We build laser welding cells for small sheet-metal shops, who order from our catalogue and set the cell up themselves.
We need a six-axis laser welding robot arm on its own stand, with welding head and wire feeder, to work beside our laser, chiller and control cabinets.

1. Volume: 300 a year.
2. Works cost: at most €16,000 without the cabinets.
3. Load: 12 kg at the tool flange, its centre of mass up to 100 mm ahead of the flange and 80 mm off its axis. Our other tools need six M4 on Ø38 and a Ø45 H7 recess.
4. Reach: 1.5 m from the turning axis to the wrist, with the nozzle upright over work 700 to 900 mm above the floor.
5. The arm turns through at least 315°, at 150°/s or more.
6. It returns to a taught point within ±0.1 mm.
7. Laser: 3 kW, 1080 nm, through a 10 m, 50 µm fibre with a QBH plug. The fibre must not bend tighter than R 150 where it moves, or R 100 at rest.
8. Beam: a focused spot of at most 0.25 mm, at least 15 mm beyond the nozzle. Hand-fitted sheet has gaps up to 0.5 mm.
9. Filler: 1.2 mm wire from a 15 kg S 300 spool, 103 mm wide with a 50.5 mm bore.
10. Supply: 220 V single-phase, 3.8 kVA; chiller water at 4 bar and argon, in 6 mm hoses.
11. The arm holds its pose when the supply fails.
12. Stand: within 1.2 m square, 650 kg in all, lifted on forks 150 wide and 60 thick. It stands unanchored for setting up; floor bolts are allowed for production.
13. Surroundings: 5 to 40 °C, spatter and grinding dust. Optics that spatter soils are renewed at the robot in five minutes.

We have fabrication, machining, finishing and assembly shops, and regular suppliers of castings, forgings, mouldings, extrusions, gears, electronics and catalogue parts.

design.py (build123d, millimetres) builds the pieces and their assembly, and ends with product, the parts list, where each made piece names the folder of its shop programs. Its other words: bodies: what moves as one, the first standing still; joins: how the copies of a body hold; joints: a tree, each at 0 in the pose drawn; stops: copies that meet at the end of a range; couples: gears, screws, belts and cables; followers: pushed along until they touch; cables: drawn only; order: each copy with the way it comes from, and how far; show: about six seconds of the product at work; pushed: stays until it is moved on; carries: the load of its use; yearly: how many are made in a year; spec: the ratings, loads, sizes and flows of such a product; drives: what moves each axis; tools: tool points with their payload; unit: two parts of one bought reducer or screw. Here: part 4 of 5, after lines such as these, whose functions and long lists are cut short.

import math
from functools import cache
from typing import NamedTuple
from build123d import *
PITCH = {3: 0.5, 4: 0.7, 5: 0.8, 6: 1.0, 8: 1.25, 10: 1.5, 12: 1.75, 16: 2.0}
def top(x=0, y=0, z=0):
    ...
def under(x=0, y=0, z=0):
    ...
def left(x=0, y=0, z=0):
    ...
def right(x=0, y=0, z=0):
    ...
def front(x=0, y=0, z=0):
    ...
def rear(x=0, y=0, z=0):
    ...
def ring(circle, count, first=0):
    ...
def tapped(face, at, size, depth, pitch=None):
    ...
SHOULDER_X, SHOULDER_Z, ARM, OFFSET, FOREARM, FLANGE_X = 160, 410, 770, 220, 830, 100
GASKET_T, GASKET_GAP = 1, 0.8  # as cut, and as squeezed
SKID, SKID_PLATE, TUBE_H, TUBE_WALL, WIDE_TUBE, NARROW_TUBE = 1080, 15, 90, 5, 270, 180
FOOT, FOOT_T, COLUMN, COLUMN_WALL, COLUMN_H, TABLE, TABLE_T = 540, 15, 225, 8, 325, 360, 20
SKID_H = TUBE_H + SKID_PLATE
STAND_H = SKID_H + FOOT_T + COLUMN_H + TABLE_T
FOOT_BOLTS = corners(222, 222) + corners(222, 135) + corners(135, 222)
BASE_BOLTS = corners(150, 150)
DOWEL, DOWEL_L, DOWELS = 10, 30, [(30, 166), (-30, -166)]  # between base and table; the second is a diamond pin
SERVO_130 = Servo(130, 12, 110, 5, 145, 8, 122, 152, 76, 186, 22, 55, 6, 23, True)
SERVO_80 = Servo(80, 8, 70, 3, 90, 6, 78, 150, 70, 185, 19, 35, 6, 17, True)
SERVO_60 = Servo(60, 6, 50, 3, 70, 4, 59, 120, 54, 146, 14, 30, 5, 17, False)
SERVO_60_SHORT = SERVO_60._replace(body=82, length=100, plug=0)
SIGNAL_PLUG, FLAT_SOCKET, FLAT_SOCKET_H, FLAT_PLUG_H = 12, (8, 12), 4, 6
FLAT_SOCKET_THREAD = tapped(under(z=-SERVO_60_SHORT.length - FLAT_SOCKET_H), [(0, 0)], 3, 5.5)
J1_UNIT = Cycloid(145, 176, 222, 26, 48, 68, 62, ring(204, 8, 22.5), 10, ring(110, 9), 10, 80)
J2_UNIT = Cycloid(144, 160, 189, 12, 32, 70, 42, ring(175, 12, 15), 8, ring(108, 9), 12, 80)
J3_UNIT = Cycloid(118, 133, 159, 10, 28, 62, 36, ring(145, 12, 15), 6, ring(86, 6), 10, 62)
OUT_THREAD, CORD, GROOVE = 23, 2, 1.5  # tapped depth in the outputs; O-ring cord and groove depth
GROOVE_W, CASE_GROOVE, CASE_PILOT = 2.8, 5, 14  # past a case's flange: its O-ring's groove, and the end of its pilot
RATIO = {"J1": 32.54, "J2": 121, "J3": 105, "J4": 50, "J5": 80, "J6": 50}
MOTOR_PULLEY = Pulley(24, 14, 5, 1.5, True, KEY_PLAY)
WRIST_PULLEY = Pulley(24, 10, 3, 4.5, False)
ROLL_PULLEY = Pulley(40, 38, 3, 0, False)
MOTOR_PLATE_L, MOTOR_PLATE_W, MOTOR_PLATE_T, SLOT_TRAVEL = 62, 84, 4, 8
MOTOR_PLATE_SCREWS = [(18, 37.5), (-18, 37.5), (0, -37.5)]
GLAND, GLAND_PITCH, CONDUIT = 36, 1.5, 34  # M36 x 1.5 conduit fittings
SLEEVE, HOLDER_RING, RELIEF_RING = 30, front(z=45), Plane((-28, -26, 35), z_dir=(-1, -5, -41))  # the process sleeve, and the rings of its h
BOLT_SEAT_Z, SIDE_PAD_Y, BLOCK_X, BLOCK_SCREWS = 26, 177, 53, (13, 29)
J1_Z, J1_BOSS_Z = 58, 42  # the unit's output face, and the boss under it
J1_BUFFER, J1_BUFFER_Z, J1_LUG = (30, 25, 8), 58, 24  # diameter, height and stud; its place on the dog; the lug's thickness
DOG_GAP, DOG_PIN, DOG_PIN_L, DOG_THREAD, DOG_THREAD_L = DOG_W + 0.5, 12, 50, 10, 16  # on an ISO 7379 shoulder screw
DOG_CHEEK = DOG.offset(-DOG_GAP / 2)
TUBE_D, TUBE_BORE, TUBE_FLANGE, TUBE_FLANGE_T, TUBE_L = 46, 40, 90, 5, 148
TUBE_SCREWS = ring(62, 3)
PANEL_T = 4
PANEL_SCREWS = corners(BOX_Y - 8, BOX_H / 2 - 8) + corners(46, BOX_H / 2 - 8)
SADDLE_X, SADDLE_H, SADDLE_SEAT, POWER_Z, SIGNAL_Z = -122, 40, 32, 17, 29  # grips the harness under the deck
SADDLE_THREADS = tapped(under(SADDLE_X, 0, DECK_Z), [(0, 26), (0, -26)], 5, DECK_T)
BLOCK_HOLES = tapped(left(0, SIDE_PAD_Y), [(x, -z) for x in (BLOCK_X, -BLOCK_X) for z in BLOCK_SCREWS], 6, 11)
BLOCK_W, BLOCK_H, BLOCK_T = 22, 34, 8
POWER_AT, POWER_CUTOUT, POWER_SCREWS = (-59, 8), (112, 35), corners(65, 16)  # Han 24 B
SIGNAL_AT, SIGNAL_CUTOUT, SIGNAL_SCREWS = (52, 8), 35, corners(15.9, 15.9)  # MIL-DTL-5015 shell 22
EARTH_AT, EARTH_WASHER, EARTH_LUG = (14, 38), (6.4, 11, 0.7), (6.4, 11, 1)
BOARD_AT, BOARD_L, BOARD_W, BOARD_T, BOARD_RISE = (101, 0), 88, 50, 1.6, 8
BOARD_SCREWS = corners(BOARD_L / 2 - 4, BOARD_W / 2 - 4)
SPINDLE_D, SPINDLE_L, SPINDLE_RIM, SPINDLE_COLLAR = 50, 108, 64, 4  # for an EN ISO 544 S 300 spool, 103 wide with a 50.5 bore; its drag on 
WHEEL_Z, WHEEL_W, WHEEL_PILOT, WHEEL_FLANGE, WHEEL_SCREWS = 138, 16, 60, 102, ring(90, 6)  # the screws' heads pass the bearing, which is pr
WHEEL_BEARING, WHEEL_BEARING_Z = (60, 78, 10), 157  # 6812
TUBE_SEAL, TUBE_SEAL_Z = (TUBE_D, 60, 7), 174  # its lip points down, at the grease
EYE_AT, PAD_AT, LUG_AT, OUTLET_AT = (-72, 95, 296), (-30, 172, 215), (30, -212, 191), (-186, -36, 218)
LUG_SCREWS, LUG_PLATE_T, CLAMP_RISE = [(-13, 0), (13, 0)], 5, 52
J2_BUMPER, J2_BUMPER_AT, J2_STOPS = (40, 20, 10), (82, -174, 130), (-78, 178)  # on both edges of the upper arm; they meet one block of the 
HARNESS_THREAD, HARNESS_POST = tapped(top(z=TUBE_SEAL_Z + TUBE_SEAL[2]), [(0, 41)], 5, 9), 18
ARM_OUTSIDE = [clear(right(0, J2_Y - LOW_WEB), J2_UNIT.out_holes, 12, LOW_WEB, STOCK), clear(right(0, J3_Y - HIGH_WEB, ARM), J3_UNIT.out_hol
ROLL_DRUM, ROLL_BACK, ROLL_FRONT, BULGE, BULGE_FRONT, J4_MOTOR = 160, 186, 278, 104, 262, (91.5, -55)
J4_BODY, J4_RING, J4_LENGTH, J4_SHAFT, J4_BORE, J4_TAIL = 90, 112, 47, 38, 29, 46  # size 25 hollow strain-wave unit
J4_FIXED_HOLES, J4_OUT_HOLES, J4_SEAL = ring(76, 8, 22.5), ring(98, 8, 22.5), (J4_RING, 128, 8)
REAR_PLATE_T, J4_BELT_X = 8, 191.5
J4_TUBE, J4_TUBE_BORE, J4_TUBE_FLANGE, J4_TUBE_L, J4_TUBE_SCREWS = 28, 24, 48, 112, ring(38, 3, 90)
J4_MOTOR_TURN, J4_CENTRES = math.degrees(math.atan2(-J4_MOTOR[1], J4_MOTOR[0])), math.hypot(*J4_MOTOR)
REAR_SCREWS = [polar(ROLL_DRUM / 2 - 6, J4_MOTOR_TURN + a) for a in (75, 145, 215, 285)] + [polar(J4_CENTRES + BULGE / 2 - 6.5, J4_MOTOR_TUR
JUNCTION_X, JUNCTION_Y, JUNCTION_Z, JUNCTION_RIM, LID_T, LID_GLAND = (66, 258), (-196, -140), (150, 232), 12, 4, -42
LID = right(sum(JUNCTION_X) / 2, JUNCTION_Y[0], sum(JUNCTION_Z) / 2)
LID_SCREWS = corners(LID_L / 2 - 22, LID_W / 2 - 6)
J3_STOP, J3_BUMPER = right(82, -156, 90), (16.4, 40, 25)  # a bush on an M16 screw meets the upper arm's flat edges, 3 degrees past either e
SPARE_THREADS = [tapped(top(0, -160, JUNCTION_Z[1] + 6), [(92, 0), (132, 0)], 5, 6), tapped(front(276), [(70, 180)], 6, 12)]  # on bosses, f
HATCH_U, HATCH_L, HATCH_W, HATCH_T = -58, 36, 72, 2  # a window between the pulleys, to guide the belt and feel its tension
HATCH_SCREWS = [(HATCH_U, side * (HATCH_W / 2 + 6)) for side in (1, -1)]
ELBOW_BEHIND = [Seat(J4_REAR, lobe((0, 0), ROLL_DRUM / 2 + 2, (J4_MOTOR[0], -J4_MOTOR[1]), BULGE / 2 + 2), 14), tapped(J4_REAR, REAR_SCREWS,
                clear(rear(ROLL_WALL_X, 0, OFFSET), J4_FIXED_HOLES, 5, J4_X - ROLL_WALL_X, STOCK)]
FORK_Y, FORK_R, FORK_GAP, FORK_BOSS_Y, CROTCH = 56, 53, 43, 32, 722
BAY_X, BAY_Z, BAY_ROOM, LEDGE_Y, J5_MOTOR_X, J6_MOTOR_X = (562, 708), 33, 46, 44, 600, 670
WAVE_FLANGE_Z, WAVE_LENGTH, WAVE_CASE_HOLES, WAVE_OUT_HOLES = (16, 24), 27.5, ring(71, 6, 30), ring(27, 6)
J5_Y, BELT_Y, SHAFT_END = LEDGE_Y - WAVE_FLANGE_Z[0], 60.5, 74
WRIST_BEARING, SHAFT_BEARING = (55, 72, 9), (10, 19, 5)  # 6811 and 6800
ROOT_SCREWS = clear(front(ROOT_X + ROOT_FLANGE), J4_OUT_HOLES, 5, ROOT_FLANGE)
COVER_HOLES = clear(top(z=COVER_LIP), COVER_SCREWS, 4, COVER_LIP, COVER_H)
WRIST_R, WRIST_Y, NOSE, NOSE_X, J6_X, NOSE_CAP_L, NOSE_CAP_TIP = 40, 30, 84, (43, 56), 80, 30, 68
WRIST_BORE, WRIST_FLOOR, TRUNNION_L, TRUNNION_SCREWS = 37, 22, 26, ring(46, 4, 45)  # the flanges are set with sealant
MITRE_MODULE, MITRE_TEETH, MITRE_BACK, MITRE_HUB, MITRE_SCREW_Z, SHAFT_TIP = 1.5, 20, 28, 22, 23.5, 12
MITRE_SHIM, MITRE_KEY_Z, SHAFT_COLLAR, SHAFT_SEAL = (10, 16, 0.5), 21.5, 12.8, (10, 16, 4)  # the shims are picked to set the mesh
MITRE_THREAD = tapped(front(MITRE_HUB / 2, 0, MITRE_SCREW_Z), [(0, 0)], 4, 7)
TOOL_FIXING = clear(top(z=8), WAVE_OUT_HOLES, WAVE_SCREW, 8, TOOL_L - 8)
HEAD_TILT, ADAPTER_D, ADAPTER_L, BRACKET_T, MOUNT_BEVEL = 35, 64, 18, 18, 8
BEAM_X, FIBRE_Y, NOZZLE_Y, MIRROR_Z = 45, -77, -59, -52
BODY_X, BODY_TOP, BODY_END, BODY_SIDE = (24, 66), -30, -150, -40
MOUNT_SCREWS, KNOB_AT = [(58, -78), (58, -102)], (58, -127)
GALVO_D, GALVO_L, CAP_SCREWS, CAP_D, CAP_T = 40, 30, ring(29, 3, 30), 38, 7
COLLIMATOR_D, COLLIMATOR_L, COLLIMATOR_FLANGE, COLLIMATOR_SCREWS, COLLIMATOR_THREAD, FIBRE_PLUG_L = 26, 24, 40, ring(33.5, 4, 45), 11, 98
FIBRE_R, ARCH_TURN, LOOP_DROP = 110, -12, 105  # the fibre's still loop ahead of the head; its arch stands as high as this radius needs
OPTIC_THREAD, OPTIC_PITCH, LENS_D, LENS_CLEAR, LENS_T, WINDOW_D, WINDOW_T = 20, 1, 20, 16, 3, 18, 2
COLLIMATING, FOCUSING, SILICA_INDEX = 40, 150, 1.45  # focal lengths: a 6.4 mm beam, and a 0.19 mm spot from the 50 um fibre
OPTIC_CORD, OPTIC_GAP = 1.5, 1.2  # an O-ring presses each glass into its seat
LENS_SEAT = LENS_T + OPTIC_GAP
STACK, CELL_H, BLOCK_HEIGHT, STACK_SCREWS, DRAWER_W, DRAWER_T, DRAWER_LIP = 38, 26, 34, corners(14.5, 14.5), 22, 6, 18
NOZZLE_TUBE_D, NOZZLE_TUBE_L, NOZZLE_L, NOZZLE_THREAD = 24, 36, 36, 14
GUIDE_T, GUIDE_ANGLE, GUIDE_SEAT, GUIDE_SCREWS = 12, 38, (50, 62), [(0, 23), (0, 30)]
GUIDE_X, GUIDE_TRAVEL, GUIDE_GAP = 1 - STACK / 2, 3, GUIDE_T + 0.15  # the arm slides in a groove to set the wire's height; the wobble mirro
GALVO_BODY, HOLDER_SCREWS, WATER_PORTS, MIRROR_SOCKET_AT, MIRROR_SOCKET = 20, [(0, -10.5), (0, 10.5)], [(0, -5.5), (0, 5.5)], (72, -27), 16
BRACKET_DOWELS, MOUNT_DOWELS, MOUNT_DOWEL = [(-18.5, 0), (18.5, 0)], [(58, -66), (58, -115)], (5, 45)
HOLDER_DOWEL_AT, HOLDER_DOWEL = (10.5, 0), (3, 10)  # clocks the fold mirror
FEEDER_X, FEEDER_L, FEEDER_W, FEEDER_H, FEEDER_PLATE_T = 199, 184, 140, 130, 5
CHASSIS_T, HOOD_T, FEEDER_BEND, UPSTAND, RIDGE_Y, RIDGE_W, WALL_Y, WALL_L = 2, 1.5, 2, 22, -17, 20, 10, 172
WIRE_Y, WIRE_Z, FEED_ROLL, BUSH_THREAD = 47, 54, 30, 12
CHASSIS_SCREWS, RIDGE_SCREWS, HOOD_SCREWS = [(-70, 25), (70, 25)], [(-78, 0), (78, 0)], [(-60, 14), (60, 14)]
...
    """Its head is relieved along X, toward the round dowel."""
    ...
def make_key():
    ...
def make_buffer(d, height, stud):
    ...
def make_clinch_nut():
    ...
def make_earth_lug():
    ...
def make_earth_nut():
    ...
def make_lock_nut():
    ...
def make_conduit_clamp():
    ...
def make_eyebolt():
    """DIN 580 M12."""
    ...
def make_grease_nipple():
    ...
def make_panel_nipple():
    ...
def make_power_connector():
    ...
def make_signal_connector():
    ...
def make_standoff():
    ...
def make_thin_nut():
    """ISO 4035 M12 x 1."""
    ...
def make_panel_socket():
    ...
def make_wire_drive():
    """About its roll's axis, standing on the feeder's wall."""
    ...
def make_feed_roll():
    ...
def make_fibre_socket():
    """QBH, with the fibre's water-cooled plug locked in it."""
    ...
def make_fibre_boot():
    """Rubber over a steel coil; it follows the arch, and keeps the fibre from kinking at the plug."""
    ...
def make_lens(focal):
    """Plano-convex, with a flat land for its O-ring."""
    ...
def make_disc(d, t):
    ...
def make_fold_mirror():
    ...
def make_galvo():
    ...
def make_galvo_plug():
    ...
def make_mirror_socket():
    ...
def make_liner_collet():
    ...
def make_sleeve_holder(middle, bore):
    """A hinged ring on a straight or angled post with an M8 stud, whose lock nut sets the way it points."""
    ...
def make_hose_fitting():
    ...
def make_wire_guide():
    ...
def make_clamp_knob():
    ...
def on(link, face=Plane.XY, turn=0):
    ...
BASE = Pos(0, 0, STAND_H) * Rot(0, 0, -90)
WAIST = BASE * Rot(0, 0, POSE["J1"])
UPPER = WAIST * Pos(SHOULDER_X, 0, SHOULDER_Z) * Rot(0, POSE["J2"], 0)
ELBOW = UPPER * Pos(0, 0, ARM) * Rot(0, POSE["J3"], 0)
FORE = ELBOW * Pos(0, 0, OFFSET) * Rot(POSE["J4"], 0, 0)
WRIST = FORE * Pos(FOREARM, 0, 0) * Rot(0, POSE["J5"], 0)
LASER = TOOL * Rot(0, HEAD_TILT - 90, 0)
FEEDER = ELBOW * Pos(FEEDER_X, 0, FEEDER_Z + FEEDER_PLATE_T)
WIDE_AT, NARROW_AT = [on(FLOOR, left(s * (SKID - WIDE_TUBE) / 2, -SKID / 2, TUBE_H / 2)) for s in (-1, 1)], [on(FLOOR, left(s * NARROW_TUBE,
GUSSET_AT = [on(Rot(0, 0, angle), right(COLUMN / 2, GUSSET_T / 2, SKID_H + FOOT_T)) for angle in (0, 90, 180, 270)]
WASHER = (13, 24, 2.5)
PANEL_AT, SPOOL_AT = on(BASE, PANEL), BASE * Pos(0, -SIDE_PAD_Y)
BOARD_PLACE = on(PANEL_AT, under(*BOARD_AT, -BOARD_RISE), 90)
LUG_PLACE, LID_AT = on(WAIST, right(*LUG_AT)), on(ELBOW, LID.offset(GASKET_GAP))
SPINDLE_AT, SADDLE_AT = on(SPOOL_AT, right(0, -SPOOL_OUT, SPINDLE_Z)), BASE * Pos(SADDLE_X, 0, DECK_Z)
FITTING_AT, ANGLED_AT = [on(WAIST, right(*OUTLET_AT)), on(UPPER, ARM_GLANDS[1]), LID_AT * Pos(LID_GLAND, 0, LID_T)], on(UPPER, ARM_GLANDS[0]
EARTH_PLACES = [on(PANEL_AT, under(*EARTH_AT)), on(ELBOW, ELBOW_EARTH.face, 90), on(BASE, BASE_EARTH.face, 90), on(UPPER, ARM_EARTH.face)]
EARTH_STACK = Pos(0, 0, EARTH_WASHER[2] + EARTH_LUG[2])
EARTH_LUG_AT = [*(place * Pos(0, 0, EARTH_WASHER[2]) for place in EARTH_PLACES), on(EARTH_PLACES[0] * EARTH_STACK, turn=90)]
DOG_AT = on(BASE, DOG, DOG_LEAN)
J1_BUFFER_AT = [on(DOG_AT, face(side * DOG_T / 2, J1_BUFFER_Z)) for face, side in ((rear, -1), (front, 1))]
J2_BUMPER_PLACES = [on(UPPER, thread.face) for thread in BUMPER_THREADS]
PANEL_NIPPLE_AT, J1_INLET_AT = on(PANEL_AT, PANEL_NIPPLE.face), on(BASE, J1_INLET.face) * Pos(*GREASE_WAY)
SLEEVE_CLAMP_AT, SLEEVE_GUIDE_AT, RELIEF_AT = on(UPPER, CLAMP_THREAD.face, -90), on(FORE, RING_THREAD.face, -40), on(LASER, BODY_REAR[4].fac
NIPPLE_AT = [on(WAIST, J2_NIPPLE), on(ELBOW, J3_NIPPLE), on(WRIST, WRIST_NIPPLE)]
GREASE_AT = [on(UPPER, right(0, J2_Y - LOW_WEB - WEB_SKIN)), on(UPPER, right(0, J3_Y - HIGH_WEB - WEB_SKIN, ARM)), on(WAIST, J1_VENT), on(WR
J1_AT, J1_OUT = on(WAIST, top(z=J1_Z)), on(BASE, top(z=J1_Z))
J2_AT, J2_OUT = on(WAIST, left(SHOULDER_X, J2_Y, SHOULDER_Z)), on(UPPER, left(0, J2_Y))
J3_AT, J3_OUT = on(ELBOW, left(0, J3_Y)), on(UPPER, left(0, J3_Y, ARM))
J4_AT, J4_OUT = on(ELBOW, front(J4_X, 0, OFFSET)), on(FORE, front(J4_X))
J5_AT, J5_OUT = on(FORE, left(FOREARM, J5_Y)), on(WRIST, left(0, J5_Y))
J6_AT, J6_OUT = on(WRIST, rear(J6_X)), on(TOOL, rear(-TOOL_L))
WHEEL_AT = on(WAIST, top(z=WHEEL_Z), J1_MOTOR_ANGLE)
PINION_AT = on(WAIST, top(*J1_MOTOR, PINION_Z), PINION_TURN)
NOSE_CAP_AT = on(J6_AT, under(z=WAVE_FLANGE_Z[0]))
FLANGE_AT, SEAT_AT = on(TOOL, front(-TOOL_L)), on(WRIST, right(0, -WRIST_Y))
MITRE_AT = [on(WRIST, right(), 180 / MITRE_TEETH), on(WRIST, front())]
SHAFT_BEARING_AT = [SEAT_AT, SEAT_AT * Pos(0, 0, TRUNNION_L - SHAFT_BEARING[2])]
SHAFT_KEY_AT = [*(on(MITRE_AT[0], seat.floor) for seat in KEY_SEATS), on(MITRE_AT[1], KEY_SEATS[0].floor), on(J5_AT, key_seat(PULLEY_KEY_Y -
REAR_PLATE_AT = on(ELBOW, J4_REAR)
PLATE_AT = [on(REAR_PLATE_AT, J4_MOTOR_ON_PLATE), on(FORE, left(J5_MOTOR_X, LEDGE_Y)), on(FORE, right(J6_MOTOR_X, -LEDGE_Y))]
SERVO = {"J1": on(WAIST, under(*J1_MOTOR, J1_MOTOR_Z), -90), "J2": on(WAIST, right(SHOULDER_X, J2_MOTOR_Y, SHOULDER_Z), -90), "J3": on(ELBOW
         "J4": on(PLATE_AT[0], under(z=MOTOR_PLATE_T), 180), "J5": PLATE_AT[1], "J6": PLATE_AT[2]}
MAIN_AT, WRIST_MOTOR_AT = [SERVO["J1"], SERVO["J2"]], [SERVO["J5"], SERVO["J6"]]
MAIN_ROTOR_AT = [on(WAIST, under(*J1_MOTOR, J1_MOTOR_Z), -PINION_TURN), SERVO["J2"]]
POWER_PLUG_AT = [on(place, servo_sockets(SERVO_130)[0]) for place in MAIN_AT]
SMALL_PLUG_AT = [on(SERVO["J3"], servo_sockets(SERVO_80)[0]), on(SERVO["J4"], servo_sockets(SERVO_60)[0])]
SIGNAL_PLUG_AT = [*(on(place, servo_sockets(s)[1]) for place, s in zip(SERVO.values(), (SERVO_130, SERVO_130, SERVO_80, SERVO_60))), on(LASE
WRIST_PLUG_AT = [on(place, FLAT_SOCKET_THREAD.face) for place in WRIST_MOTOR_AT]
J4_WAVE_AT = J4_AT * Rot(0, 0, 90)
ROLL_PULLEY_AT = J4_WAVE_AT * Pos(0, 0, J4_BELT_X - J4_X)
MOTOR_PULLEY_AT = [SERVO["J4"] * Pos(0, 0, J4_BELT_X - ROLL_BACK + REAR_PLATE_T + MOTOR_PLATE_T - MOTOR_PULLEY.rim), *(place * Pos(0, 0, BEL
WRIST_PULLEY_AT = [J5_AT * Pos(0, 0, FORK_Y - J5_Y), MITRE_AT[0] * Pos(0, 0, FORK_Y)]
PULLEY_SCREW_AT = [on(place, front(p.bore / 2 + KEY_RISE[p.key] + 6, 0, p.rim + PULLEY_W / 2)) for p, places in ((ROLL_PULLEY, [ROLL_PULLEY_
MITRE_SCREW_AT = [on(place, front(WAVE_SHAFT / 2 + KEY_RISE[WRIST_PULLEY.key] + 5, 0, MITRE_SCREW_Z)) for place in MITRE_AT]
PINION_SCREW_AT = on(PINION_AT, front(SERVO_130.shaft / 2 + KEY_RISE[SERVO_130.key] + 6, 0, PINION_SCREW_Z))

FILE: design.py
COVER_AT = [on(FORE, left(0, FORK_Y + GASKET_GAP)), on(FORE, right(0, -FORK_Y - GASKET_GAP))]

# Head and feeder
CELL_AT = on(LASER, STACK_TOP)
BLOCK_AT = CELL_AT * Pos(0, 0, -CELL_H)
NOZZLE_AT = on(BLOCK_AT, under(z=-BLOCK_HEIGHT))
GALVO_SCREW_AT = on(on(LASER, GALVO), GALVO_HOLES[2].face)
GALVO_PLUG_AT = on(on(LASER, GALVO), GALVO_SOCKET.face)
SOCKET_AT = on(LASER, COLLIMATOR.offset(COLLIMATOR_L + FOCUS_SHIM[2]))
BOOT_AT = on(SOCKET_AT, top(z=FIBRE_PLUG_L), ARCH_TURN)
PIN_AT = [on(link, holes.face) * Pos(*at, -holes.depth) for link, holes in ((ELBOW, ELBOW_BEHIND[2]), (LASER, BRACKET_PINS), (on(LASER, ADAPTER), ADAPTER_DOWELS[1])) for at in holes.at]
HOSE_AT = [*(on(LASER, BODY_REAR[2].face) * Pos(*at) for at in WATER_PORTS), on(BLOCK_AT, GAS_PORT.face)]
DRIVE_PLACE = on(FEEDER, left(DRIVE_AT[0], WALL_Y, DRIVE_AT[1]))
BUSH_AT = [on(FEEDER, front(FEEDER_L / 2, WIRE_Y, WIRE_Z)), on(FEEDER, rear(-FEEDER_L / 2, WIRE_Y, WIRE_Z))]
COLLET_AT = on(BUSH_AT[1], COLLET_THREAD.face)
FEEDER_SOCKET_AT = on(FEEDER, rear(-FEEDER_L / 2, *FEEDER_SOCKET))
NUT_AT = [on(place, under(z=-CHASSIS_T)) for place in (*BUSH_AT, FEEDER_SOCKET_AT)]
CLINCH_AT = [on(on(FEEDER, holes.face), under(*at, -CHASSIS_T)) for holes in (*HOOD_NUTS, RIDGE_NUTS) for at in holes.at]


class Screws(NamedTuple):
    size: str
    body: str
    face: Location  # under the heads
    at: list


def through(size, body, link, holes):
    return Screws(size, body, on(link, holes.face), holes.at)


def motor_screws(size, body, place, s):
    return Screws(size, body, on(place, under(z=-s.plate)), ring(s.circle, 4, 45))


SCREWS = {  # class 12.9, set with threadlocker; the base screws run on through the table
    "Foot screw": Screws("M12x30", "frame", Pos(0, 0, SKID_H + FOOT_T + WASHER[2]), FOOT_BOLTS),
    "Base screw": Screws("M16x70", "frame", on(BASE, top(z=BOLT_SEAT_Z)), BASE_BOLTS),
    "Block screw": Screws("M6x16", "frame", on(BASE, BLOCK_HOLES.face.offset(BLOCK_T)), BLOCK_HOLES.at),
    "Spool bracket screw": through("M6x12", "frame", SPOOL_AT, SPOOL_BRACKET_HOLES[0]),
    "Spindle screw": through("M6x16", "frame", SPOOL_AT, SPOOL_BRACKET_HOLES[1]),
    "Panel screw": Screws("M5x12", "frame", PANEL_AT * Pos(0, 0, PANEL_T), PANEL_SCREWS),
    "Power connector screw": Screws("M4x8", "frame", PANEL_AT * Pos(*POWER_AT, PANEL_T + 4), POWER_SCREWS),
    "Signal connector screw": Screws("M3x8", "frame", PANEL_AT * Pos(*SIGNAL_AT, PANEL_T + 3), SIGNAL_SCREWS),
    "Earth screw": Screws("M6x16", "frame", PANEL_AT * Pos(0, 0, PANEL_T), [EARTH_AT]),
    "Board screw": Screws("M3x6", "frame", BOARD_PLACE * Pos(0, 0, BOARD_T), BOARD_SCREWS),
    "Base earth screw": Screws("M6x10", "frame", EARTH_PLACES[2] * EARTH_STACK, [(0, 0)]),
    "Guide tube screw": Screws("M5x12", "frame", on(BASE, under(z=J1_BOSS_Z - TUBE_FLANGE_T)), TUBE_SCREWS),
    "Saddle screw": Screws("M5x40", "frame", on(SADDLE_AT, under(z=-SADDLE_SEAT)), SADDLE_THREADS.at),
    "J1 carrier screw": Screws("M10x35", "frame", on(BASE, under(z=J1_BOSS_Z)), J1_UNIT.out_holes),
    "J1 case screw": Screws("M10x40", "waist", on(J1_AT, under(z=J1_UNIT.flange_from)), J1_UNIT.case_holes),
    "J1 wheel screw": through("M5x20", "J1 input", WHEEL_AT, WHEEL_HOLES),
    "J1 motor screw": motor_screws("M8x25", "waist", SERVO["J1"], SERVO_130),
    "Harness clamp screw": Screws("M5x25", "waist", on(WAIST, HARNESS_THREAD.face.offset(HARNESS_POST)), HARNESS_THREAD.at),
    "Lug screw": Screws("M6x16", "waist", LUG_PLACE * Pos(0, 0, LUG_PLATE_T), LUG_SCREWS),
    "Clamp screw": Screws("M6x12", "waist", LUG_PLACE * Pos(0, 0, LUG_PLATE_T), [(0, CLAMP_RISE)]),
    "J2 case screw": Screws("M8x35", "waist", on(J2_AT, under(z=J2_UNIT.flange_from)), J2_UNIT.case_holes),
    "J2 motor screw": motor_screws("M8x20", "waist", SERVO["J2"], SERVO_130),
    "J2 gear screw": Screws("M6x35", "J2 rotor", SERVO["J2"] * Pos(0, 0, SERVO_130.reach + INPUT_WEB), [(0, 0)]),
    "J2 output screw": through("M12x35", "upper arm", UPPER, ARM_OUTSIDE[0]),
    "J3 output screw": through("M10x35", "upper arm", UPPER, ARM_OUTSIDE[1]),
    "Arm earth screw": Screws("M6x10", "upper arm", EARTH_PLACES[3] * EARTH_STACK, [(0, 0)]),
    "J3 case screw": Screws("M6x30", "elbow", on(J3_AT, under(z=J3_UNIT.flange_from)), J3_UNIT.case_holes),
    "J3 motor screw": motor_screws("M6x16", "elbow", SERVO["J3"], SERVO_80),
    "J3 gear screw": Screws("M6x35", "J3 rotor", SERVO["J3"] * Pos(0, 0, SERVO_80.reach + INPUT_WEB), [(0, 0)]),
    "J3 stop screw": Screws("M16x45", "elbow", on(ELBOW, J3_STOP.offset(J3_BUMPER[2])), [(0, 0)]),
    "Elbow earth screw": Screws("M6x10", "elbow", EARTH_PLACES[1] * EARTH_STACK, [(0, 0)]),
    "Lid screw": Screws("M4x12", "elbow", LID_AT * Pos(0, 0, LID_T), LID_SCREWS),
    "J4 case screw": through("M5x20", "elbow", ELBOW, ELBOW_BEHIND[3]),
    "Rear plate screw": Screws("M5x16", "elbow", REAR_PLATE_AT * Pos(0, 0, REAR_PLATE_T), REAR_SCREWS),
    "Roll tube screw": Screws("M4x12", "elbow", REAR_PLATE_AT * Pos(0, 0, REAR_PLATE_T + 4), J4_TUBE_SCREWS),
    "J4 motor screw": motor_screws("M4x10", "elbow", SERVO["J4"], SERVO_60),
    "J4 plate screw": Screws("M4x10", "elbow", PLATE_AT[0] * Pos(0, 0, MOTOR_PLATE_T), MOTOR_PLATE_SCREWS),
    "Hatch screw": Screws("M4x8", "elbow", PLATE_AT[0] * Pos(0, 0, HATCH_T), HATCH_SCREWS),
    "Blanking screw": through("M6x10", "elbow", ELBOW, SPARE_THREADS[1]),
    "Forearm screw": through("M5x20", "forearm", FORE, ROOT_SCREWS),
    "J5 motor screw": motor_screws("M4x10", "forearm", SERVO["J5"], SERVO_60),
    "J5 plate screw": Screws("M4x12", "forearm", PLATE_AT[1] * Pos(0, 0, MOTOR_PLATE_T), MOTOR_PLATE_SCREWS),
    "J6 motor screw": motor_screws("M4x10", "forearm", SERVO["J6"], SERVO_60),
    "J6 plate screw": Screws("M4x12", "forearm", PLATE_AT[2] * Pos(0, 0, MOTOR_PLATE_T), MOTOR_PLATE_SCREWS),
    "J5 plug screw": Screws("M3x10", "forearm", WRIST_PLUG_AT[0] * Pos(0, 0, FLAT_PLUG_H), [(0, 0)]),
    "J6 plug screw": Screws("M3x10", "forearm", WRIST_PLUG_AT[1] * Pos(0, 0, FLAT_PLUG_H), [(0, 0)]),
    "J5 case screw": Screws("M4x16", "forearm", J5_AT * Pos(0, 0, WAVE_FLANGE_Z[1]), WAVE_CASE_HOLES),
    "Left cover screw": through("M4x12", "forearm", COVER_AT[0], COVER_HOLES),
    "Right cover screw": through("M4x12", "forearm", COVER_AT[1], COVER_HOLES),
    "J5 output screw": Screws("M5x16", "wrist", on(WRIST, right(0, WRIST_FLOOR)), WAVE_OUT_HOLES),
    "Bearing seat screw": through("M4x35", "wrist", SEAT_AT, TRUNNION_HOLES),
    "J6 case screw": through("M4x20", "wrist", NOSE_CAP_AT, NOSE_CAP_HOLES),
    "Flange screw": through("M5x16", "flange", FLANGE_AT, TOOL_FIXING),
    "Adapter screw": through("M4x20", "flange", on(LASER, ADAPTER), ADAPTER_HOLES[0]),
    "Head bracket screw": through("M5x25", "flange", on(LASER, ADAPTER), ADAPTER_HOLES[1]),
    "Mount screw": Screws("M5x60", "flange", on(LASER, left(0, BRACKET_T / 2)), [(x, -z) for x, z in MOUNT_SCREWS]),
    "Collimator screw": through("M3x10", "flange", on(LASER, COLLIMATOR), COLLIMATOR_HOLES),
    "Galvo screw": through("M3x40", "flange", on(LASER, GALVO.offset(GALVO_L)), CAP_HOLES),
    "Water cap screw": through("M3x10", "flange", on(LASER, WATER), CAP_HOLES),
    "Mirror screw": through("M3x10", "flange", on(LASER, HOLDER), HOLDER_HOLES[0]),
    "Stack screw": Screws("M4x70", "flange", NOZZLE_AT, STACK_SCREWS),
    "Drawer screw": through("M3x10", "flange", BLOCK_AT, DRAWER_HOLES),
    "Guide arm screw": Screws("M3x12", "flange", on(BLOCK_AT, rear(GUIDE_X - 8)), GUIDE_SCREWS),
    "Feeder screw": through("M6x20", "elbow", FEEDER, CHASSIS_HOLES[0]),
    "Feeder wall screw": through("M4x8", "elbow", FEEDER, WALL_HOLES[0]),
    "Wire drive screw": through("M5x10", "elbow", FEEDER, WALL_HOLES[2]),
    "Right hood screw": Screws("M4x6", "elbow", on(FEEDER, right(0, -FEEDER_W / 2)), HOOD_NUTS[0].at),
    "Left hood screw": Screws("M4x6", "elbow", on(FEEDER, left(0, FEEDER_W / 2)), HOOD_NUTS[1].at),
    "Ridge screw": Screws("M4x8", "elbow", on(FEEDER, top(0, RIDGE_Y, FEEDER_H + CHASSIS_T)), RIDGE_SCREWS),
}


def case_ring(u):
    return Pos(0, 0, u.flange_to + CASE_GROOVE + GROOVE_W / 2) * make_o_ring(u.body - 2 * GROOVE)


def screws(name):
    s = SCREWS[name]
    return [s.face * Pos(*at) * make_screw(s.size) for at in s.at]


if __name__ == "__main__":
    assembly = Compound(children=[
        *[place * make_wide_tube() for place in WIDE_AT],  # Wide tube
        *[place * make_narrow_tube() for place in NARROW_AT],  # Narrow tube
        Pos(0, 0, TUBE_H) * make_skid_plate(),  # Skid plate-1
        Pos(0, 0, SKID_H) * make_foot_plate(),  # Foot plate-1
        Pos(0, 0, SKID_H + FOOT_T) * make_column(),  # Column-1
        *[place * make_gusset() for place in GUSSET_AT],  # Gusset
        Pos(0, 0, STAND_H - TABLE_T) * make_table(),  # Table-1
        *[Pos(x, y, SKID_H + FOOT_T) * make_ring(*WASHER) for x, y in FOOT_BOLTS],  # Foot washer
        BASE * Pos(*DOWELS[0], -TABLE_T) * make_dowel(DOWEL, DOWEL_L),  # Dowel-1
        on(BASE, Plane((*DOWELS[1], -TABLE_T), DOWELS[1], (0, 0, 1))) * make_diamond_pin(),  # Diamond pin-1
        BASE * make_base(),  # Base-1
        DOG_AT * make_stop_dog(),  # Stop dog-1
        *[place * make_buffer(*J1_BUFFER) for place in J1_BUFFER_AT],  # J1 buffer
        *[on(BASE, left(x, SIDE_PAD_Y, sum(BLOCK_SCREWS) / 2)) * make_locating_block() for x in (BLOCK_X, -BLOCK_X)],  # Locating block
        SPOOL_AT * make_spool_bracket(),  # Spool bracket-1
        SPINDLE_AT * make_spool_spindle(),  # Spool spindle-1
        SPINDLE_AT * Pos(0, 0, SPINDLE_L) * make_spool_keeper(),  # Spool keeper-1
        PANEL_AT * make_connector_panel(),  # Connector panel-1
        PANEL_AT * Pos(*POWER_AT, PANEL_T) * make_power_connector(),  # Power connector-1
        PANEL_AT * Pos(*SIGNAL_AT, PANEL_T) * make_signal_connector(),  # Signal connector-1
        PANEL_NIPPLE_AT * make_panel_nipple(),  # Panel nipple-1
        *[BOARD_PLACE * Pos(u, v, -BOARD_RISE) * make_standoff() for u, v in BOARD_SCREWS],  # Standoff
        *[place * make_ring(*EARTH_WASHER) for place in EARTH_PLACES],  # Earth lock washer
        *[place * make_earth_lug() for place in EARTH_LUG_AT],  # Earth lug
        EARTH_LUG_AT[4] * Pos(0, 0, EARTH_LUG[2]) * make_earth_nut(),  # Earth nut-1
        BOARD_PLACE * make_battery_board(),  # Battery board-1
        SADDLE_AT * make_harness_saddle(),  # Harness saddle-1
        on(BASE, top(z=J1_BOSS_Z + GROOVE / 2)) * make_o_ring(TUBE_D),  # Guide tube ring-1
        on(BASE, top(z=J1_BOSS_Z - TUBE_FLANGE_T)) * make_guide_tube(),  # Guide tube-1
        J1_OUT * make_cycloid_output(J1_UNIT, hollow=True),  # J1 carrier-1
        J1_AT * make_cycloid_case(J1_UNIT),  # J1 case-1
        J1_AT * case_ring(J1_UNIT),  # J1 case ring-1
        WHEEL_AT * Pos(0, 0, -SLEEVE_TOP) * make_j1_sleeve(),  # J1 centre gear-1
        WHEEL_AT * make_j1_wheel(),  # J1 wheel-1
        on(WAIST, top(z=WHEEL_BEARING_Z)) * make_inner_ring(*WHEEL_BEARING),  # Wheel bearing inner-1
        on(WAIST, top(z=WHEEL_BEARING_Z)) * make_outer_ring(*WHEEL_BEARING),  # Wheel bearing outer-1
        on(WAIST, under(z=TUBE_SEAL_Z + TUBE_SEAL[2])) * make_lip_seal(*TUBE_SEAL),  # J1 seal-1
        PINION_AT * make_j1_pinion(),  # J1 pinion-1
        PINION_SCREW_AT * make_set_screw(5, 6),  # Pinion screw-1
        WAIST * make_waist(),  # Waist-1
        on(WAIST, top(*EYE_AT), 60) * make_eyebolt(),  # Eyebolt-1
        on(WAIST, HARNESS_THREAD.face) * make_harness_clamp(),  # Harness clamp-1
        LUG_PLACE * make_lug_plate(),  # Lug plate-1
        LUG_PLACE * Pos(0, CLAMP_RISE) * make_conduit_clamp(),  # Conduit clamp-1
        *[place * make_servo(SERVO_130) for place in MAIN_AT],  # Main motor
        *[place * make_rotor(SERVO_130) for place in MAIN_ROTOR_AT],  # Main rotor
        *[place * make_brake(SERVO_130) for place in MAIN_AT],  # Main brake
        *[place * make_encoder(SERVO_130) for place in MAIN_AT],  # Main encoder
        *[place * Pos(0, 0, -GROOVE / 2) * make_o_ring(SERVO_130.pilot + 3) for place in MAIN_AT],  # Main motor ring
        *[place * Pos(0, 0, GROOVE / 2) * make_o_ring(J1_UNIT.seal) for place in (J1_OUT, J2_OUT)],  # Main output ring
        J2_AT * make_cycloid_case(J2_UNIT),  # J2 case-1
        J2_AT * case_ring(J2_UNIT),  # J2 case ring-1
        J2_OUT * make_cycloid_output(J2_UNIT),  # J2 output-1
        SERVO["J2"] * make_input_gear(SERVO_130, J2_UNIT),  # J2 input gear-1
        UPPER * make_upper_arm(),  # Upper arm-1
        *[place * make_buffer(*J2_BUMPER) for place in J2_BUMPER_PLACES],  # J2 bumper
        *[place * make_set_screw(8, 10) for place in GREASE_AT],  # Grease plug
        J3_OUT * make_cycloid_output(J3_UNIT),  # J3 output-1
        J3_OUT * Pos(0, 0, GROOVE / 2) * make_o_ring(J3_UNIT.seal),  # J3 output ring-1
        J3_AT * make_cycloid_case(J3_UNIT),  # J3 case-1
        J3_AT * case_ring(J3_UNIT),  # J3 case ring-1
        SERVO["J3"] * make_input_gear(SERVO_80, J3_UNIT),  # J3 input gear-1
        SERVO["J3"] * make_servo(SERVO_80),  # J3 motor-1
        SERVO["J3"] * make_rotor(SERVO_80),  # J3 rotor-1
        SERVO["J3"] * make_brake(SERVO_80),  # J3 brake-1
        SERVO["J3"] * make_encoder(SERVO_80),  # J3 encoder-1
        SERVO["J3"] * Pos(0, 0, -GROOVE / 2) * make_o_ring(SERVO_80.pilot + 3),  # J3 motor ring-1
        ELBOW * make_elbow(),  # Elbow-1
        on(ELBOW, J3_STOP) * make_ring(*J3_BUMPER),  # J3 bumper-1
        on(ELBOW, LID) * Pos(LID_GLAND, 0, JUNCTION_Y[0] - JUNCTION_Y[1]) * make_splitter(),  # Harness splitter-1
        LID_AT * Pos(0, 0, -GASKET_T) * make_lid_gasket(),  # Lid gasket-1
        LID_AT * make_junction_lid(),  # Junction lid-1
        on(LID_AT, under(LID_GLAND)) * make_lock_nut(),  # Lock nut-1
        J4_AT * make_j4_case(),  # J4 case-1
        J4_OUT * make_j4_output(),  # J4 output-1
        J4_WAVE_AT * make_j4_wave_generator(),  # J4 wave generator-1
        on(ELBOW, rear(ROLL_FRONT, 0, OFFSET)) * make_lip_seal(*J4_SEAL),  # J4 seal-1

        ROLL_PULLEY_AT * make_roll_pulley(),  # Roll pulley-1
        on(ELBOW, front(J4_BELT_X + 1, 0, OFFSET), -J4_MOTOR_TURN) * make_belt(MOTOR_PULLEY, ROLL_PULLEY, J4_CENTRES),  # J4 belt-1
        REAR_PLATE_AT * make_rear_plate(),  # Rear plate-1
        PLATE_AT[0] * make_belt_hatch(),  # Belt hatch-1
        *[place * make_dowel() for place in PIN_AT],  # Small dowel
        on(ELBOW, front(ROLL_BACK - REAR_PLATE_T - 4, 0, OFFSET)) * make_roll_tube(),  # Roll tube-1
        SERVO["J4"] * make_servo(SERVO_60),  # J4 motor-1
        SERVO["J4"] * make_rotor(SERVO_60),  # J4 rotor-1
        SERVO["J4"] * make_brake(SERVO_60),  # J4 brake-1
        SERVO["J4"] * make_encoder(SERVO_60),  # J4 encoder-1
        *[place * make_motor_plate() for place in PLATE_AT],  # Motor plate
        *[place * make_motor_pulley() for place in MOTOR_PULLEY_AT],  # Motor pulley
        *[place * make_wrist_pulley() for place in WRIST_PULLEY_AT],  # Wrist pulley
        *[place * make_set_screw(4, 6) for place in PULLEY_SCREW_AT],  # Pulley screw
        FORE * make_forearm(),  # Forearm-1
        *[place * make_servo(SERVO_60_SHORT) for place in WRIST_MOTOR_AT],  # Wrist motor
        *[place * make_rotor(SERVO_60_SHORT) for place in WRIST_MOTOR_AT],  # Wrist rotor
        *[place * make_brake(SERVO_60_SHORT) for place in WRIST_MOTOR_AT],  # Wrist brake
        *[place * make_encoder(SERVO_60_SHORT) for place in WRIST_MOTOR_AT],  # Wrist encoder
        *[place * make_wrist_plug() for place in WRIST_PLUG_AT],  # Wrist plug
        on(FORE, left(FOREARM, BELT_Y + 1), 180) * make_belt(MOTOR_PULLEY, WRIST_PULLEY, FOREARM - J5_MOTOR_X),  # J5 belt-1
        on(FORE, right(FOREARM, -BELT_Y - 1), 180) * make_belt(MOTOR_PULLEY, WRIST_PULLEY, FOREARM - J6_MOTOR_X),  # J6 belt-1
        *[place * Pos(0, 0, -GASKET_T) * make_cover_gasket() for place in COVER_AT],  # Cover gasket
        *[place * make_forearm_cover() for place in COVER_AT],  # Forearm cover
        J5_AT * make_wave_case(),  # J5 case-1
        J5_OUT * make_wave_output(),  # J5 output-1
        J5_AT * make_wave_generator(SHAFT_END - J5_Y, PULLEY_KEY_Y - J5_Y),  # J5 wave generator-1
        WRIST * make_wrist(),  # Wrist-1
        SEAT_AT * make_bearing_seat(),  # Bearing seat-1
        on(FORE, right(FOREARM, -LEDGE_Y)) * make_inner_ring(*WRIST_BEARING),  # Wrist bearing inner-1
        on(FORE, right(FOREARM, -LEDGE_Y)) * make_outer_ring(*WRIST_BEARING),  # Wrist bearing outer-1
        *[place * make_inner_ring(*SHAFT_BEARING) for place in SHAFT_BEARING_AT],  # Shaft bearing inner
        *[place * make_outer_ring(*SHAFT_BEARING) for place in SHAFT_BEARING_AT],  # Shaft bearing outer
        MITRE_AT[0] * make_cross_shaft(),  # Cross shaft-1
        on(SEAT_AT, under(z=SHAFT_SEAL_Z + SHAFT_SEAL[2])) * make_lip_seal(*SHAFT_SEAL),  # Cross shaft seal-1
        *[place * make_key() for place in SHAFT_KEY_AT],  # Shaft key
        *[place * Pos(0, 0, MITRE_BACK) * make_ring(*MITRE_SHIM) for place in MITRE_AT],  # Mitre shim
        *[place * make_mitre_gear() for place in MITRE_AT],  # Mitre gear
        *[place * make_set_screw(4, 5) for place in MITRE_SCREW_AT],  # Mitre screw
        J6_AT * make_wave_case(),  # J6 case-1
        J6_OUT * make_wave_output(),  # J6 output-1
        J6_AT * make_wave_generator(J6_X - SHAFT_TIP, J6_X - MITRE_KEY_Z, J6_X - MITRE_SHOULDER),  # J6 wave generator-1
        NOSE_CAP_AT * make_nose_cap(),  # Nose cap-1
        FLANGE_AT * make_tool_flange(),  # Tool flange-1
        *[place * make_conduit_fitting() for place in FITTING_AT],  # Conduit fitting
        ANGLED_AT * make_angled_fitting(),  # Angled fitting-1
        *[place * make_grease_nipple() for place in NIPPLE_AT],  # Grease nipple
        *[place * make_plug(SERVO_130.plug) for place in POWER_PLUG_AT],  # Power plug
        *[place * make_plug(SERVO_80.plug) for place in SMALL_PLUG_AT],  # Small power plug
        *[place * make_plug(SIGNAL_PLUG) for place in SIGNAL_PLUG_AT],  # Signal plug
        on(LASER, ADAPTER) * make_head_adapter(),  # Head adapter-1
        LASER * make_head_bracket(),  # Head bracket-1
        LASER * make_head_mount(),  # Head mount-1
        on(LASER, left(KNOB_AT[0], BRACKET_T / 2, KNOB_AT[1])) * make_clamp_knob(),  # Clamp knob-1
        *[on(LASER, left(x, BODY_SIDE - (MOUNT_DOWEL[1] - MOUNT_T) / 2, z)) * make_dowel(*MOUNT_DOWEL) for x, z in MOUNT_DOWELS],  # Mount dowel
        on(LASER, SOCKET_THREAD.face) * make_mirror_socket(),  # Mirror socket-1
        LASER * make_head_body(),  # Head body-1
        on(on(LASER, COLLIMATOR), under(z=LENS_SEAT)) * make_lens(COLLIMATING),  # Collimating lens-1
        CELL_AT * Pos(0, 0, -LENS_SEAT) * make_lens(FOCUSING),  # Focusing lens-1
        *[place * make_o_ring(LENS_D - 2 * OPTIC_CORD, OPTIC_CORD) for place in (on(LASER, COLLIMATOR.offset(OPTIC_GAP / 2)), CELL_AT * Pos(0, 0, -OPTIC_GAP / 2))],  # Lens ring
        on(LASER, COLLIMATOR) * make_collimator_tube(),  # Collimator tube-1
        SOCKET_AT * Pos(0, 0, -FOCUS_SHIM[2]) * make_ring(*FOCUS_SHIM),  # Focus shim-1
        SOCKET_AT * make_fibre_socket(),  # Fibre socket-1
        BOOT_AT * make_fibre_boot(),  # Fibre boot-1
        on(LASER, GALVO) * make_galvo(),  # Wobble mirror-1
        on(LASER, GALVO) * make_galvo_housing(),  # Galvo housing-1
        GALVO_PLUG_AT * make_galvo_plug(),  # Galvo plug-1
        GALVO_SCREW_AT * make_set_screw(4, 10),  # Galvo set screw-1
        on(LASER, GALVO.offset(GALVO_L)) * make_galvo_cap(),  # Galvo cap-1
        on(LASER, WATER) * make_water_cap(),  # Water cap-1
        on(LASER, WATER.offset(WATER_GROOVE[1] + WATER_GROOVE[2] / 2)) * make_o_ring(17.5, 1.5),  # Water cap ring-1
        on(LASER, HOLDER) * make_mirror_holder(),  # Mirror holder-1
        on(LASER, HOLDER) * Pos(*HOLDER_DOWEL_AT, -BODY_REAR[3].depth) * make_dowel(*HOLDER_DOWEL),  # Mirror dowel-1
        on(on(LASER, HOLDER), HOLDER_FLAT.floor) * Pos(0, BODY_X[0] - BEAM_X) * make_fold_mirror(),  # Fold mirror-1
        CELL_AT * make_lens_cell(),  # Lens cell-1
        BLOCK_AT * make_window_block(),  # Window block-1
        BLOCK_AT * make_window_drawer(),  # Window drawer-1
        BLOCK_AT * Pos(0, 0, WINDOW_Z) * make_disc(WINDOW_D, WINDOW_T),  # Cover glass-1
        BLOCK_AT * Pos(0, 0, -OPTIC_GAP / 2) * make_o_ring(WINDOW_D - 2 * OPTIC_CORD, OPTIC_CORD),  # Cover glass ring-1
        NOZZLE_AT * make_nozzle_tube(),  # Nozzle tube-1
        NOZZLE_AT * Pos(0, 0, NOZZLE_TUBE_L) * make_nozzle(),  # Nozzle-1
        BLOCK_AT * make_guide_arm(),  # Guide arm-1
        on(BLOCK_AT, GUIDE_THREAD.face) * make_wire_guide(),  # Wire guide-1
        *[place * make_hose_fitting() for place in (*HOSE_AT, J1_INLET_AT)],  # Hose fitting
        SLEEVE_CLAMP_AT * make_sleeve_holder(HOLDER_RING, SLEEVE),  # Sleeve clamp-1
        SLEEVE_GUIDE_AT * make_sleeve_holder(HOLDER_RING, SLEEVE + 6),  # Sleeve guide-1
        RELIEF_AT * make_sleeve_holder(RELIEF_RING, SLEEVE),  # Strain relief-1
        FEEDER * Pos(0, 0, -FEEDER_PLATE_T) * make_feeder_plate(),  # Feeder plate-1
        FEEDER * make_feeder_chassis(),  # Feeder chassis-1
        FEEDER * make_feeder_wall(),  # Feeder wall-1
        DRIVE_PLACE * make_wire_drive(),  # Wire drive-1
        DRIVE_PLACE * make_feed_roll(),  # Feed roll-1
        *[place * make_wire_bush() for place in BUSH_AT],  # Wire bush
        COLLET_AT * make_liner_collet(),  # Liner collet-1
        FEEDER_SOCKET_AT * make_panel_socket(),  # Feeder socket-1
        *[place * make_thin_nut() for place in NUT_AT],  # Thin nut
        *[place * make_clinch_nut() for place in CLINCH_AT],  # Clinch nut
        FEEDER * make_left_hood(),  # Left hood-1
        FEEDER * make_right_hood(),  # Right hood-1
        FEEDER * Pos(0, RIDGE_Y, FEEDER_H) * make_ridge_strip(),  # Ridge strip-1
        *screws("Foot screw"),  # Foot screw
        *screws("Base screw"),  # Base screw
        *screws("Block screw"),  # Block screw
        *screws("Spool bracket screw"),  # Spool bracket screw
        *screws("Spindle screw"),  # Spindle screw
        *screws("Panel screw"),  # Panel screw
        *screws("Power connector screw"),  # Power connector screw
        *screws("Signal connector screw"),  # Signal connector screw
        *screws("Earth screw"),  # Earth screw
        *screws("Board screw"),  # Board screw
        *screws("Base earth screw"),  # Base earth screw
        on(BASE, DOG_CHEEK) * make_dog_screw(),  # Dog screw-1
        *screws("Guide tube screw"),  # Guide tube screw
        *screws("Saddle screw"),  # Saddle screw
        *screws("J1 carrier screw"),  # J1 carrier screw
        *screws("J1 case screw"),  # J1 case screw
        *screws("J1 wheel screw"),  # J1 wheel screw
        *screws("J1 motor screw"),  # J1 motor screw
        *screws("Harness clamp screw"),  # Harness clamp screw
        *screws("Lug screw"),  # Lug screw
        *screws("Clamp screw"),  # Clamp screw
        *screws("J2 case screw"),  # J2 case screw
        *screws("J2 motor screw"),  # J2 motor screw
        *screws("J2 gear screw"),  # J2 gear screw
        *screws("J2 output screw"),  # J2 output screw
        *screws("J3 output screw"),  # J3 output screw
        *screws("Arm earth screw"),  # Arm earth screw
        *screws("J3 case screw"),  # J3 case screw
        *screws("J3 motor screw"),  # J3 motor screw
        *screws("J3 gear screw"),  # J3 gear screw
        *screws("J3 stop screw"),  # J3 stop screw
        *screws("Elbow earth screw"),  # Elbow earth screw
        *screws("Lid screw"),  # Lid screw
        *screws("J4 case screw"),  # J4 case screw
        *screws("Rear plate screw"),  # Rear plate screw
        *screws("Roll tube screw"),  # Roll tube screw
        *screws("J4 motor screw"),  # J4 motor screw
        *screws("J4 plate screw"),  # J4 plate screw
        *screws("Hatch screw"),  # Hatch screw
        *screws("Blanking screw"),  # Blanking screw
        *screws("Forearm screw"),  # Forearm screw
        *screws("J5 motor screw"),  # J5 motor screw
        *screws("J5 plate screw"),  # J5 plate screw
        *screws("J6 motor screw"),  # J6 motor screw
        *screws("J6 plate screw"),  # J6 plate screw
        *screws("J5 plug screw"),  # J5 plug screw
        *screws("J6 plug screw"),  # J6 plug screw
        *screws("J5 case screw"),  # J5 case screw
        *screws("Left cover screw"),  # Left cover screw
        *screws("Right cover screw"),  # Right cover screw
        *screws("J5 output screw"),  # J5 output screw
        *screws("Bearing seat screw"),  # Bearing seat screw
        *screws("J6 case screw"),  # J6 case screw
        *screws("Flange screw"),  # Flange screw
        *screws("Adapter screw"),  # Adapter screw
        *screws("Head bracket screw"),  # Head bracket screw
        *screws("Mount screw"),  # Mount screw
        *screws("Collimator screw"),  # Collimator screw
        *screws("Galvo screw"),  # Galvo screw
        *screws("Water cap screw"),  # Water cap screw
        *screws("Mirror screw"),  # Mirror screw
        *screws("Stack screw"),  # Stack screw
        *screws("Drawer screw"),  # Drawer screw
        *screws("Guide arm screw"),  # Guide arm screw
        *screws("Feeder screw"),  # Feeder screw
        *screws("Feeder wall screw"),  # Feeder wall screw
        *screws("Wire drive screw"),  # Wire drive screw
        *screws("Right hood screw"),  # Right hood screw
        *screws("Left hood screw"),  # Left hood screw
        *screws("Ridge screw"),  # Ridge screw
    ])


# ---------------------------------------------------------------- The product
def copies(*names):
    """Each name is a copy, a piece that is used once, or a set of screws."""
    return [copy for name in names for copy in ([name] if "-" in name or "@" in name else [f"{name}-{k + 1}" for k in range(len(SCREWS[name].at) if name in SCREWS else 1)])]


def several(name, count):
    return [f"{name}-{k + 1}" for k in range(count)]


def spot(place, x=0, y=0, z=0):
    return [round(v, 3) for v in (place * Pos(x, y, z)).position]


def way(place, x=0, y=0, z=1):
    return [round(v, 6) for v in ((place * Pos(x, y, z)).position - place.position).normalized()]


def female(*holes):
    return [{"male": False, "d": h.d, "pitch": h.pitch, "from": spot(h.face.location, *at), "to": spot(h.face.location, *at, -h.depth)} for h in holes for at in h.at]


def male(d, length, pitch=None, face=Plane.XY):
    return [{"male": True, "d": d, "pitch": pitch or PITCH[d], "from": spot(face.location), "to": spot(face.location, z=-length)}]


def made(material, finish, *names):
    return {name: {"folder": name.lower().replace(" ", "_"), "material": material, "finish": finish} for name in names}


def bought(name, finish, material, grams, threads=()):
    return {"bought": name, "finish": finish, "material": material, "grams": grams, "threads": list(threads)}


def servo(prefix, name, s, grams):
    sockets = [thread for face, d in zip(servo_sockets(s), (s.plug, SIGNAL_PLUG)) for thread in male(d, 8, 1, face.offset(8))] if s.plug else female(FLAT_SOCKET_THREAD)
    return {f"{prefix} motor": bought(name, "black paint", "aluminium", 0.62 * grams, sockets),
            f"{prefix} rotor": bought(name, "steel", "steel", 0.25 * grams, female(tapped(top(z=s.reach), [(0, 0)], 6, 20)) if s.wet else ()),
            f"{prefix} brake": bought(name, "zinc steel", "steel", 0.11 * grams), f"{prefix} encoder": bought(name, "green plastic", "PC", 0.02 * grams)}


def reducer(name, parts):
    return {piece: bought(name, "steel", "steel", grams, female(*holes)) for piece, (grams, *holes) in parts.items()}


def out_threads(u):
    return tapped(under(), u.out_holes, u.out_screw, OUT_THREAD)


def bearing(prefix, name, grams):
    return {f"{prefix} bearing {part}": bought(name, "steel", "steel", share * grams) for part, share in (("inner", 0.4), ("outer", 0.6))}


ORANGE, BLACK, YELLOW, SILVER = "#f0561a paint", "#1c1c1e paint", "#e8b818 paint", "aluminium"
STEEL, SHEET, ALLOY = "mild steel S235", "steel DC01", "aluminium 6061-T6"
QBH, WIRE_DRIVE = "QBH fibre socket with the plug and armoured boot of a 10 m, 50 um delivery fibre", "geared DC motor 24 V 40 W with feed rolls for 0.8 to 1.6 mm wire"
PIECES = {
    **made(STEEL, BLACK, "Wide tube", "Narrow tube", "Skid plate", "Foot plate", "Column", "Gusset", "Table", "Locating block", "Lug plate"),
    **made(STEEL, "#4a4c50 paint", "Connector panel"),
    **made(STEEL, YELLOW, "Spool bracket", "Feeder plate"),
    **made("ductile iron", ORANGE, "Base", "Waist", "Upper arm"),
    **made("aluminium A356", ORANGE, "Elbow", "Forearm", "Forearm cover", "Wrist"),
    **made(ALLOY, ORANGE, "Junction lid", "Rear plate", "Belt hatch", "Nose cap"),
    **made("alloy steel 42CrMo4", "steel", "J1 wheel", "J1 pinion"),
    **made("steel C45", "steel", "Guide tube", "Cross shaft", "Bearing seat"),
    **made("stainless steel 303", "stainless steel", "Tool flange"),
    **made(STEEL, "zinc steel", "Motor plate", "Stop dog"),
    **made("acetal (POM)", "black plastic", "Roll tube", "Spool spindle", "Spool keeper"),
    **made("rubber NBR", "black rubber", "Cover gasket", "Lid gasket"),
    **made("FR4", "green", "Battery board"),
    **made(ALLOY, SILVER, "Motor pulley", "Wrist pulley", "Roll pulley", "Head adapter", "Head bracket", "Head mount", "Head body", "Collimator tube", "Galvo housing", "Water cap", "Mirror holder",
           "Lens cell", "Window block", "Window drawer", "Nozzle tube", "Guide arm", "Ridge strip"),
    **made(ALLOY, "black anodised aluminium", "Galvo cap"),
    **made("copper", "nickel", "Nozzle"),
    **made("brass C360", "nickel", "Wire bush"),
    **made(SHEET, BLACK, "Feeder chassis", "Feeder wall"),
    **made(SHEET, "#c8201e paint", "Left hood", "Right hood"),
    **servo("Main", "AC servo motor 130 flange, 220 V 2 kW 9.55 Nm, to 3000 rpm, shaft seal, 24 V brake, 17 bit absolute encoder", SERVO_130, 10000),
    **servo("J3", "AC servo motor 80 flange, 220 V 1 kW 3.18 Nm, to 5000 rpm, shaft seal, 24 V brake, 17 bit absolute encoder", SERVO_80, 4200),
    **servo("J4", "AC servo motor 60 flange, 220 V 400 W 1.27 Nm, to 5000 rpm, 24 V brake, 17 bit absolute encoder", SERVO_60, 1900),
    **servo("Wrist", "AC servo motor 60 flange, 220 V 200 W 0.64 Nm, to 5000 rpm, 24 V brake, 17 bit absolute encoder, socket on the end cap", SERVO_60_SHORT, 1300),
    **reducer("hollow cycloidal reducer 50C, 32.54:1, sealed, with main bearing", {"J1 case": (5600,), "J1 carrier": (8000, out_threads(J1_UNIT)), "J1 centre gear": (1000, tapped(top(z=SLEEVE_TOP), WHEEL_SCREWS, 5, 11))}),
    **reducer("cycloidal reducer 100N, 121:1, sealed, with main bearing", {"J2 case": (3100,), "J2 output": (8000, out_threads(J2_UNIT)), "J2 input gear": (400,)}),
    **reducer("cycloidal reducer 42N, 105:1, sealed, with main bearing", {"J3 case": (2100,), "J3 output": (4000, out_threads(J3_UNIT)), "J3 input gear": (200,)}),
    **reducer("hollow strain wave reducer size 25, 50:1, sealed, with crossed roller bearing",
              {"J4 case": (650, tapped(under(), J4_FIXED_HOLES, 5, 12)), "J4 output": (550, tapped(top(z=J4_LENGTH), J4_OUT_HOLES, 5, 12)), "J4 wave generator": (300,)}),
    **{piece: entry for axis in ("J5", "J6") for piece, entry in reducer(f"strain wave reducer size 17, {RATIO[axis]}:1, sealed, with crossed roller bearing and input shaft",
       {f"{axis} case": (360,), f"{axis} output": (230, WAVE_THREADS), f"{axis} wave generator": (110,)}).items()},
    **bearing("Wheel", "ball bearing 6812 C3, 60 x 78 x 10", 104), **bearing("Wrist", "ball bearing 6811-2RS C3, 55 x 72 x 9", 83),
    **bearing("Shaft", "ball bearing 6800-2RS C3, 10 x 19 x 5", 5), "Cross shaft seal": bought("radial shaft seal 10 x 16 x 4", "black rubber", "rubber NBR", 1),
    "Mitre gear": bought("hardened mitre gear, module 1.5, 20 teeth, bore 10 with keyway", "blackened steel", "steel", 45, female(MITRE_THREAD)),
    "Mitre shim": bought("shim ring DIN 988 10 x 16 x 0.5", "steel", "steel", 0.5), "Shaft key": bought("parallel key DIN 6885 A 3 x 3 x 10", "steel", "steel", 0.7),
    **{f"{axis} belt": bought(f"toothed belt HTD {length}-5M-9", "black rubber", "rubber CR", round(length / 28)) for axis, length in (("J4", 375), ("J5", 580), ("J6", 440))},
    "J1 seal": bought("radial shaft seal 46 x 60 x 7", "black rubber", "rubber NBR", 14), "J4 seal": bought("radial shaft seal 112 x 128 x 8", "black rubber", "rubber NBR", 40),
    "Main motor ring": {"bought": "ORING 113x2"}, "Main output ring": {"bought": "ORING 80x2"}, "J3 motor ring": {"bought": "ORING 73x2"}, "J3 output ring": {"bought": "ORING 62x2"},
    "J1 case ring": {"bought": "ORING 173x2"}, "J2 case ring": {"bought": "ORING 157x2"}, "J3 case ring": {"bought": "ORING 130x2"}, "Guide tube ring": {"bought": "ORING 46x2"},
    "Water cap ring": {"bought": "ORING 17.5x1.5"}, "Lens ring": {"bought": "ORING 17x1.5"}, "Cover glass ring": {"bought": "ORING 15x1.5"},
    "J1 buffer": bought("polyurethane buffer 30 x 25, 90 Shore A, with M8 stud", "black rubber", "TPU", 32, male(J1_BUFFER[2], J1_BUFFER[2])),
    "J2 bumper": bought("polyurethane buffer 40 x 20, 90 Shore A, with M10 stud", "black rubber", "TPU", 52, male(J2_BUMPER[2], J2_BUMPER[2])),
    "J3 bumper": bought("polyurethane bush 16 x 40 x 25 with steel liner", "black rubber", "TPU", 45), "Clinch nut": {"bought": "CLINCH M4"},
    "Dowel": {"bought": "ISO2338 10x30"}, "Diamond pin": bought("diamond locating pin, hardened and ground, head 10 g6, shank 8 p6", "steel", "steel", 11),
    "Dog screw": bought("socket shoulder screw ISO 7379 12 x 50, M10", "blackened steel", "steel", 70, male(DOG_THREAD, DOG_THREAD_L)),
    "Small dowel": {"bought": "ISO2338 4x12"}, "Mount dowel": {"bought": "ISO2338 5x45"}, "Mirror dowel": {"bought": "ISO2338 3x10"},
    "Panel nipple": bought("bulkhead grease nipple M10 x 1, for 6 mm hose", "nickel", "brass", 14, male(10, 6, 1)),
    "Sleeve clamp": bought("hinged cable clamp 30 mm with rubber lining, on an M8 post", "black plastic", "PA6", 45, male(8, 9)),
    "Sleeve guide": bought("hinged cable guide ring 36 mm, on an M8 post", "black plastic", "PA6", 45, male(8, 9)),
    "Strain relief": bought("hinged cable clamp 30 mm with rubber lining, on an angled M8 post", "black plastic", "aluminium", 60, male(8, 9)),
    "Liner collet": bought("collet fitting M6 with clamp nut, for 5 mm wire liner", "brass", "brass", 8, male(6, 6)),
    "Focus shim": bought(f"shim ring DIN 988 20 x 28 x {FOCUS_SHIM[2]}", "stainless steel", "stainless steel", 4),
    "Eyebolt": bought("eyebolt DIN 580 M12", "zinc steel", "steel", 180, male(12, 20)),
    "Grease nipple": bought("grease nipple DIN 71412 M6", "zinc steel", "steel", 3, male(6, 5)),
    "Conduit fitting": bought("straight fitting M36 x 1.5 with strain relief, for 34 mm conduit", "black plastic", "PA6", 30, male(GLAND, 10, GLAND_PITCH)),
    "Angled fitting": bought("90 degree swivel fitting M36 x 1.5 with strain relief, for 34 mm conduit", "black plastic", "PA6", 50, male(GLAND, 10, GLAND_PITCH)),
    "Harness splitter": bought("moulded cable junction with grommet and strain relief, 2 cables to 8, 500 V 16 A", "black rubber", "rubber CR", 70),
    "Harness clamp": bought("cable clamp 38 mm with rubber lining, on a post", "black plastic", "PA6", 12),
    "Harness saddle": bought("split cable clamp with rubber inserts for 6 cables, two M5", "black plastic", "PA6", 55),
    "Earth lug": bought("ring terminal lug M6, 2.5 mm2", "tin", "copper", 2), "Earth lock washer": bought("serrated lock washer DIN 6798 A 6.4", "zinc steel", "steel", 0.4), "Earth nut": {"bought": "ISO4032 M6"},
    "Lock nut": bought("lock nut M36 x 1.5", "black plastic", "PA6", 4, female(tapped(top(z=5), [(0, 0)], GLAND, 5, GLAND_PITCH))),
    "Conduit clamp": bought("conduit holder 34 mm, with M6 brass insert", "black plastic", "PA6", 20, female(tapped(top(), [(0, 0)], 6, 7.6))),
    "Power connector": bought("heavy-duty connector size 24 B, 46 poles + PE, 500 V 16 A, housing and hood", "#6a6e72 paint", "aluminium", 620),
    "Signal connector": bought("circular connector MIL-DTL-5015 shell 22, 19 poles, receptacle and plug", "#3c4034 paint", "aluminium", 130),
    "Power plug": bought("keyed power plug M23, 6 poles + PE, 630 V 30 A", "black plastic", "PA6", 90, female(tapped(under(), [(0, 0)], SERVO_130.plug, 9, 1))),
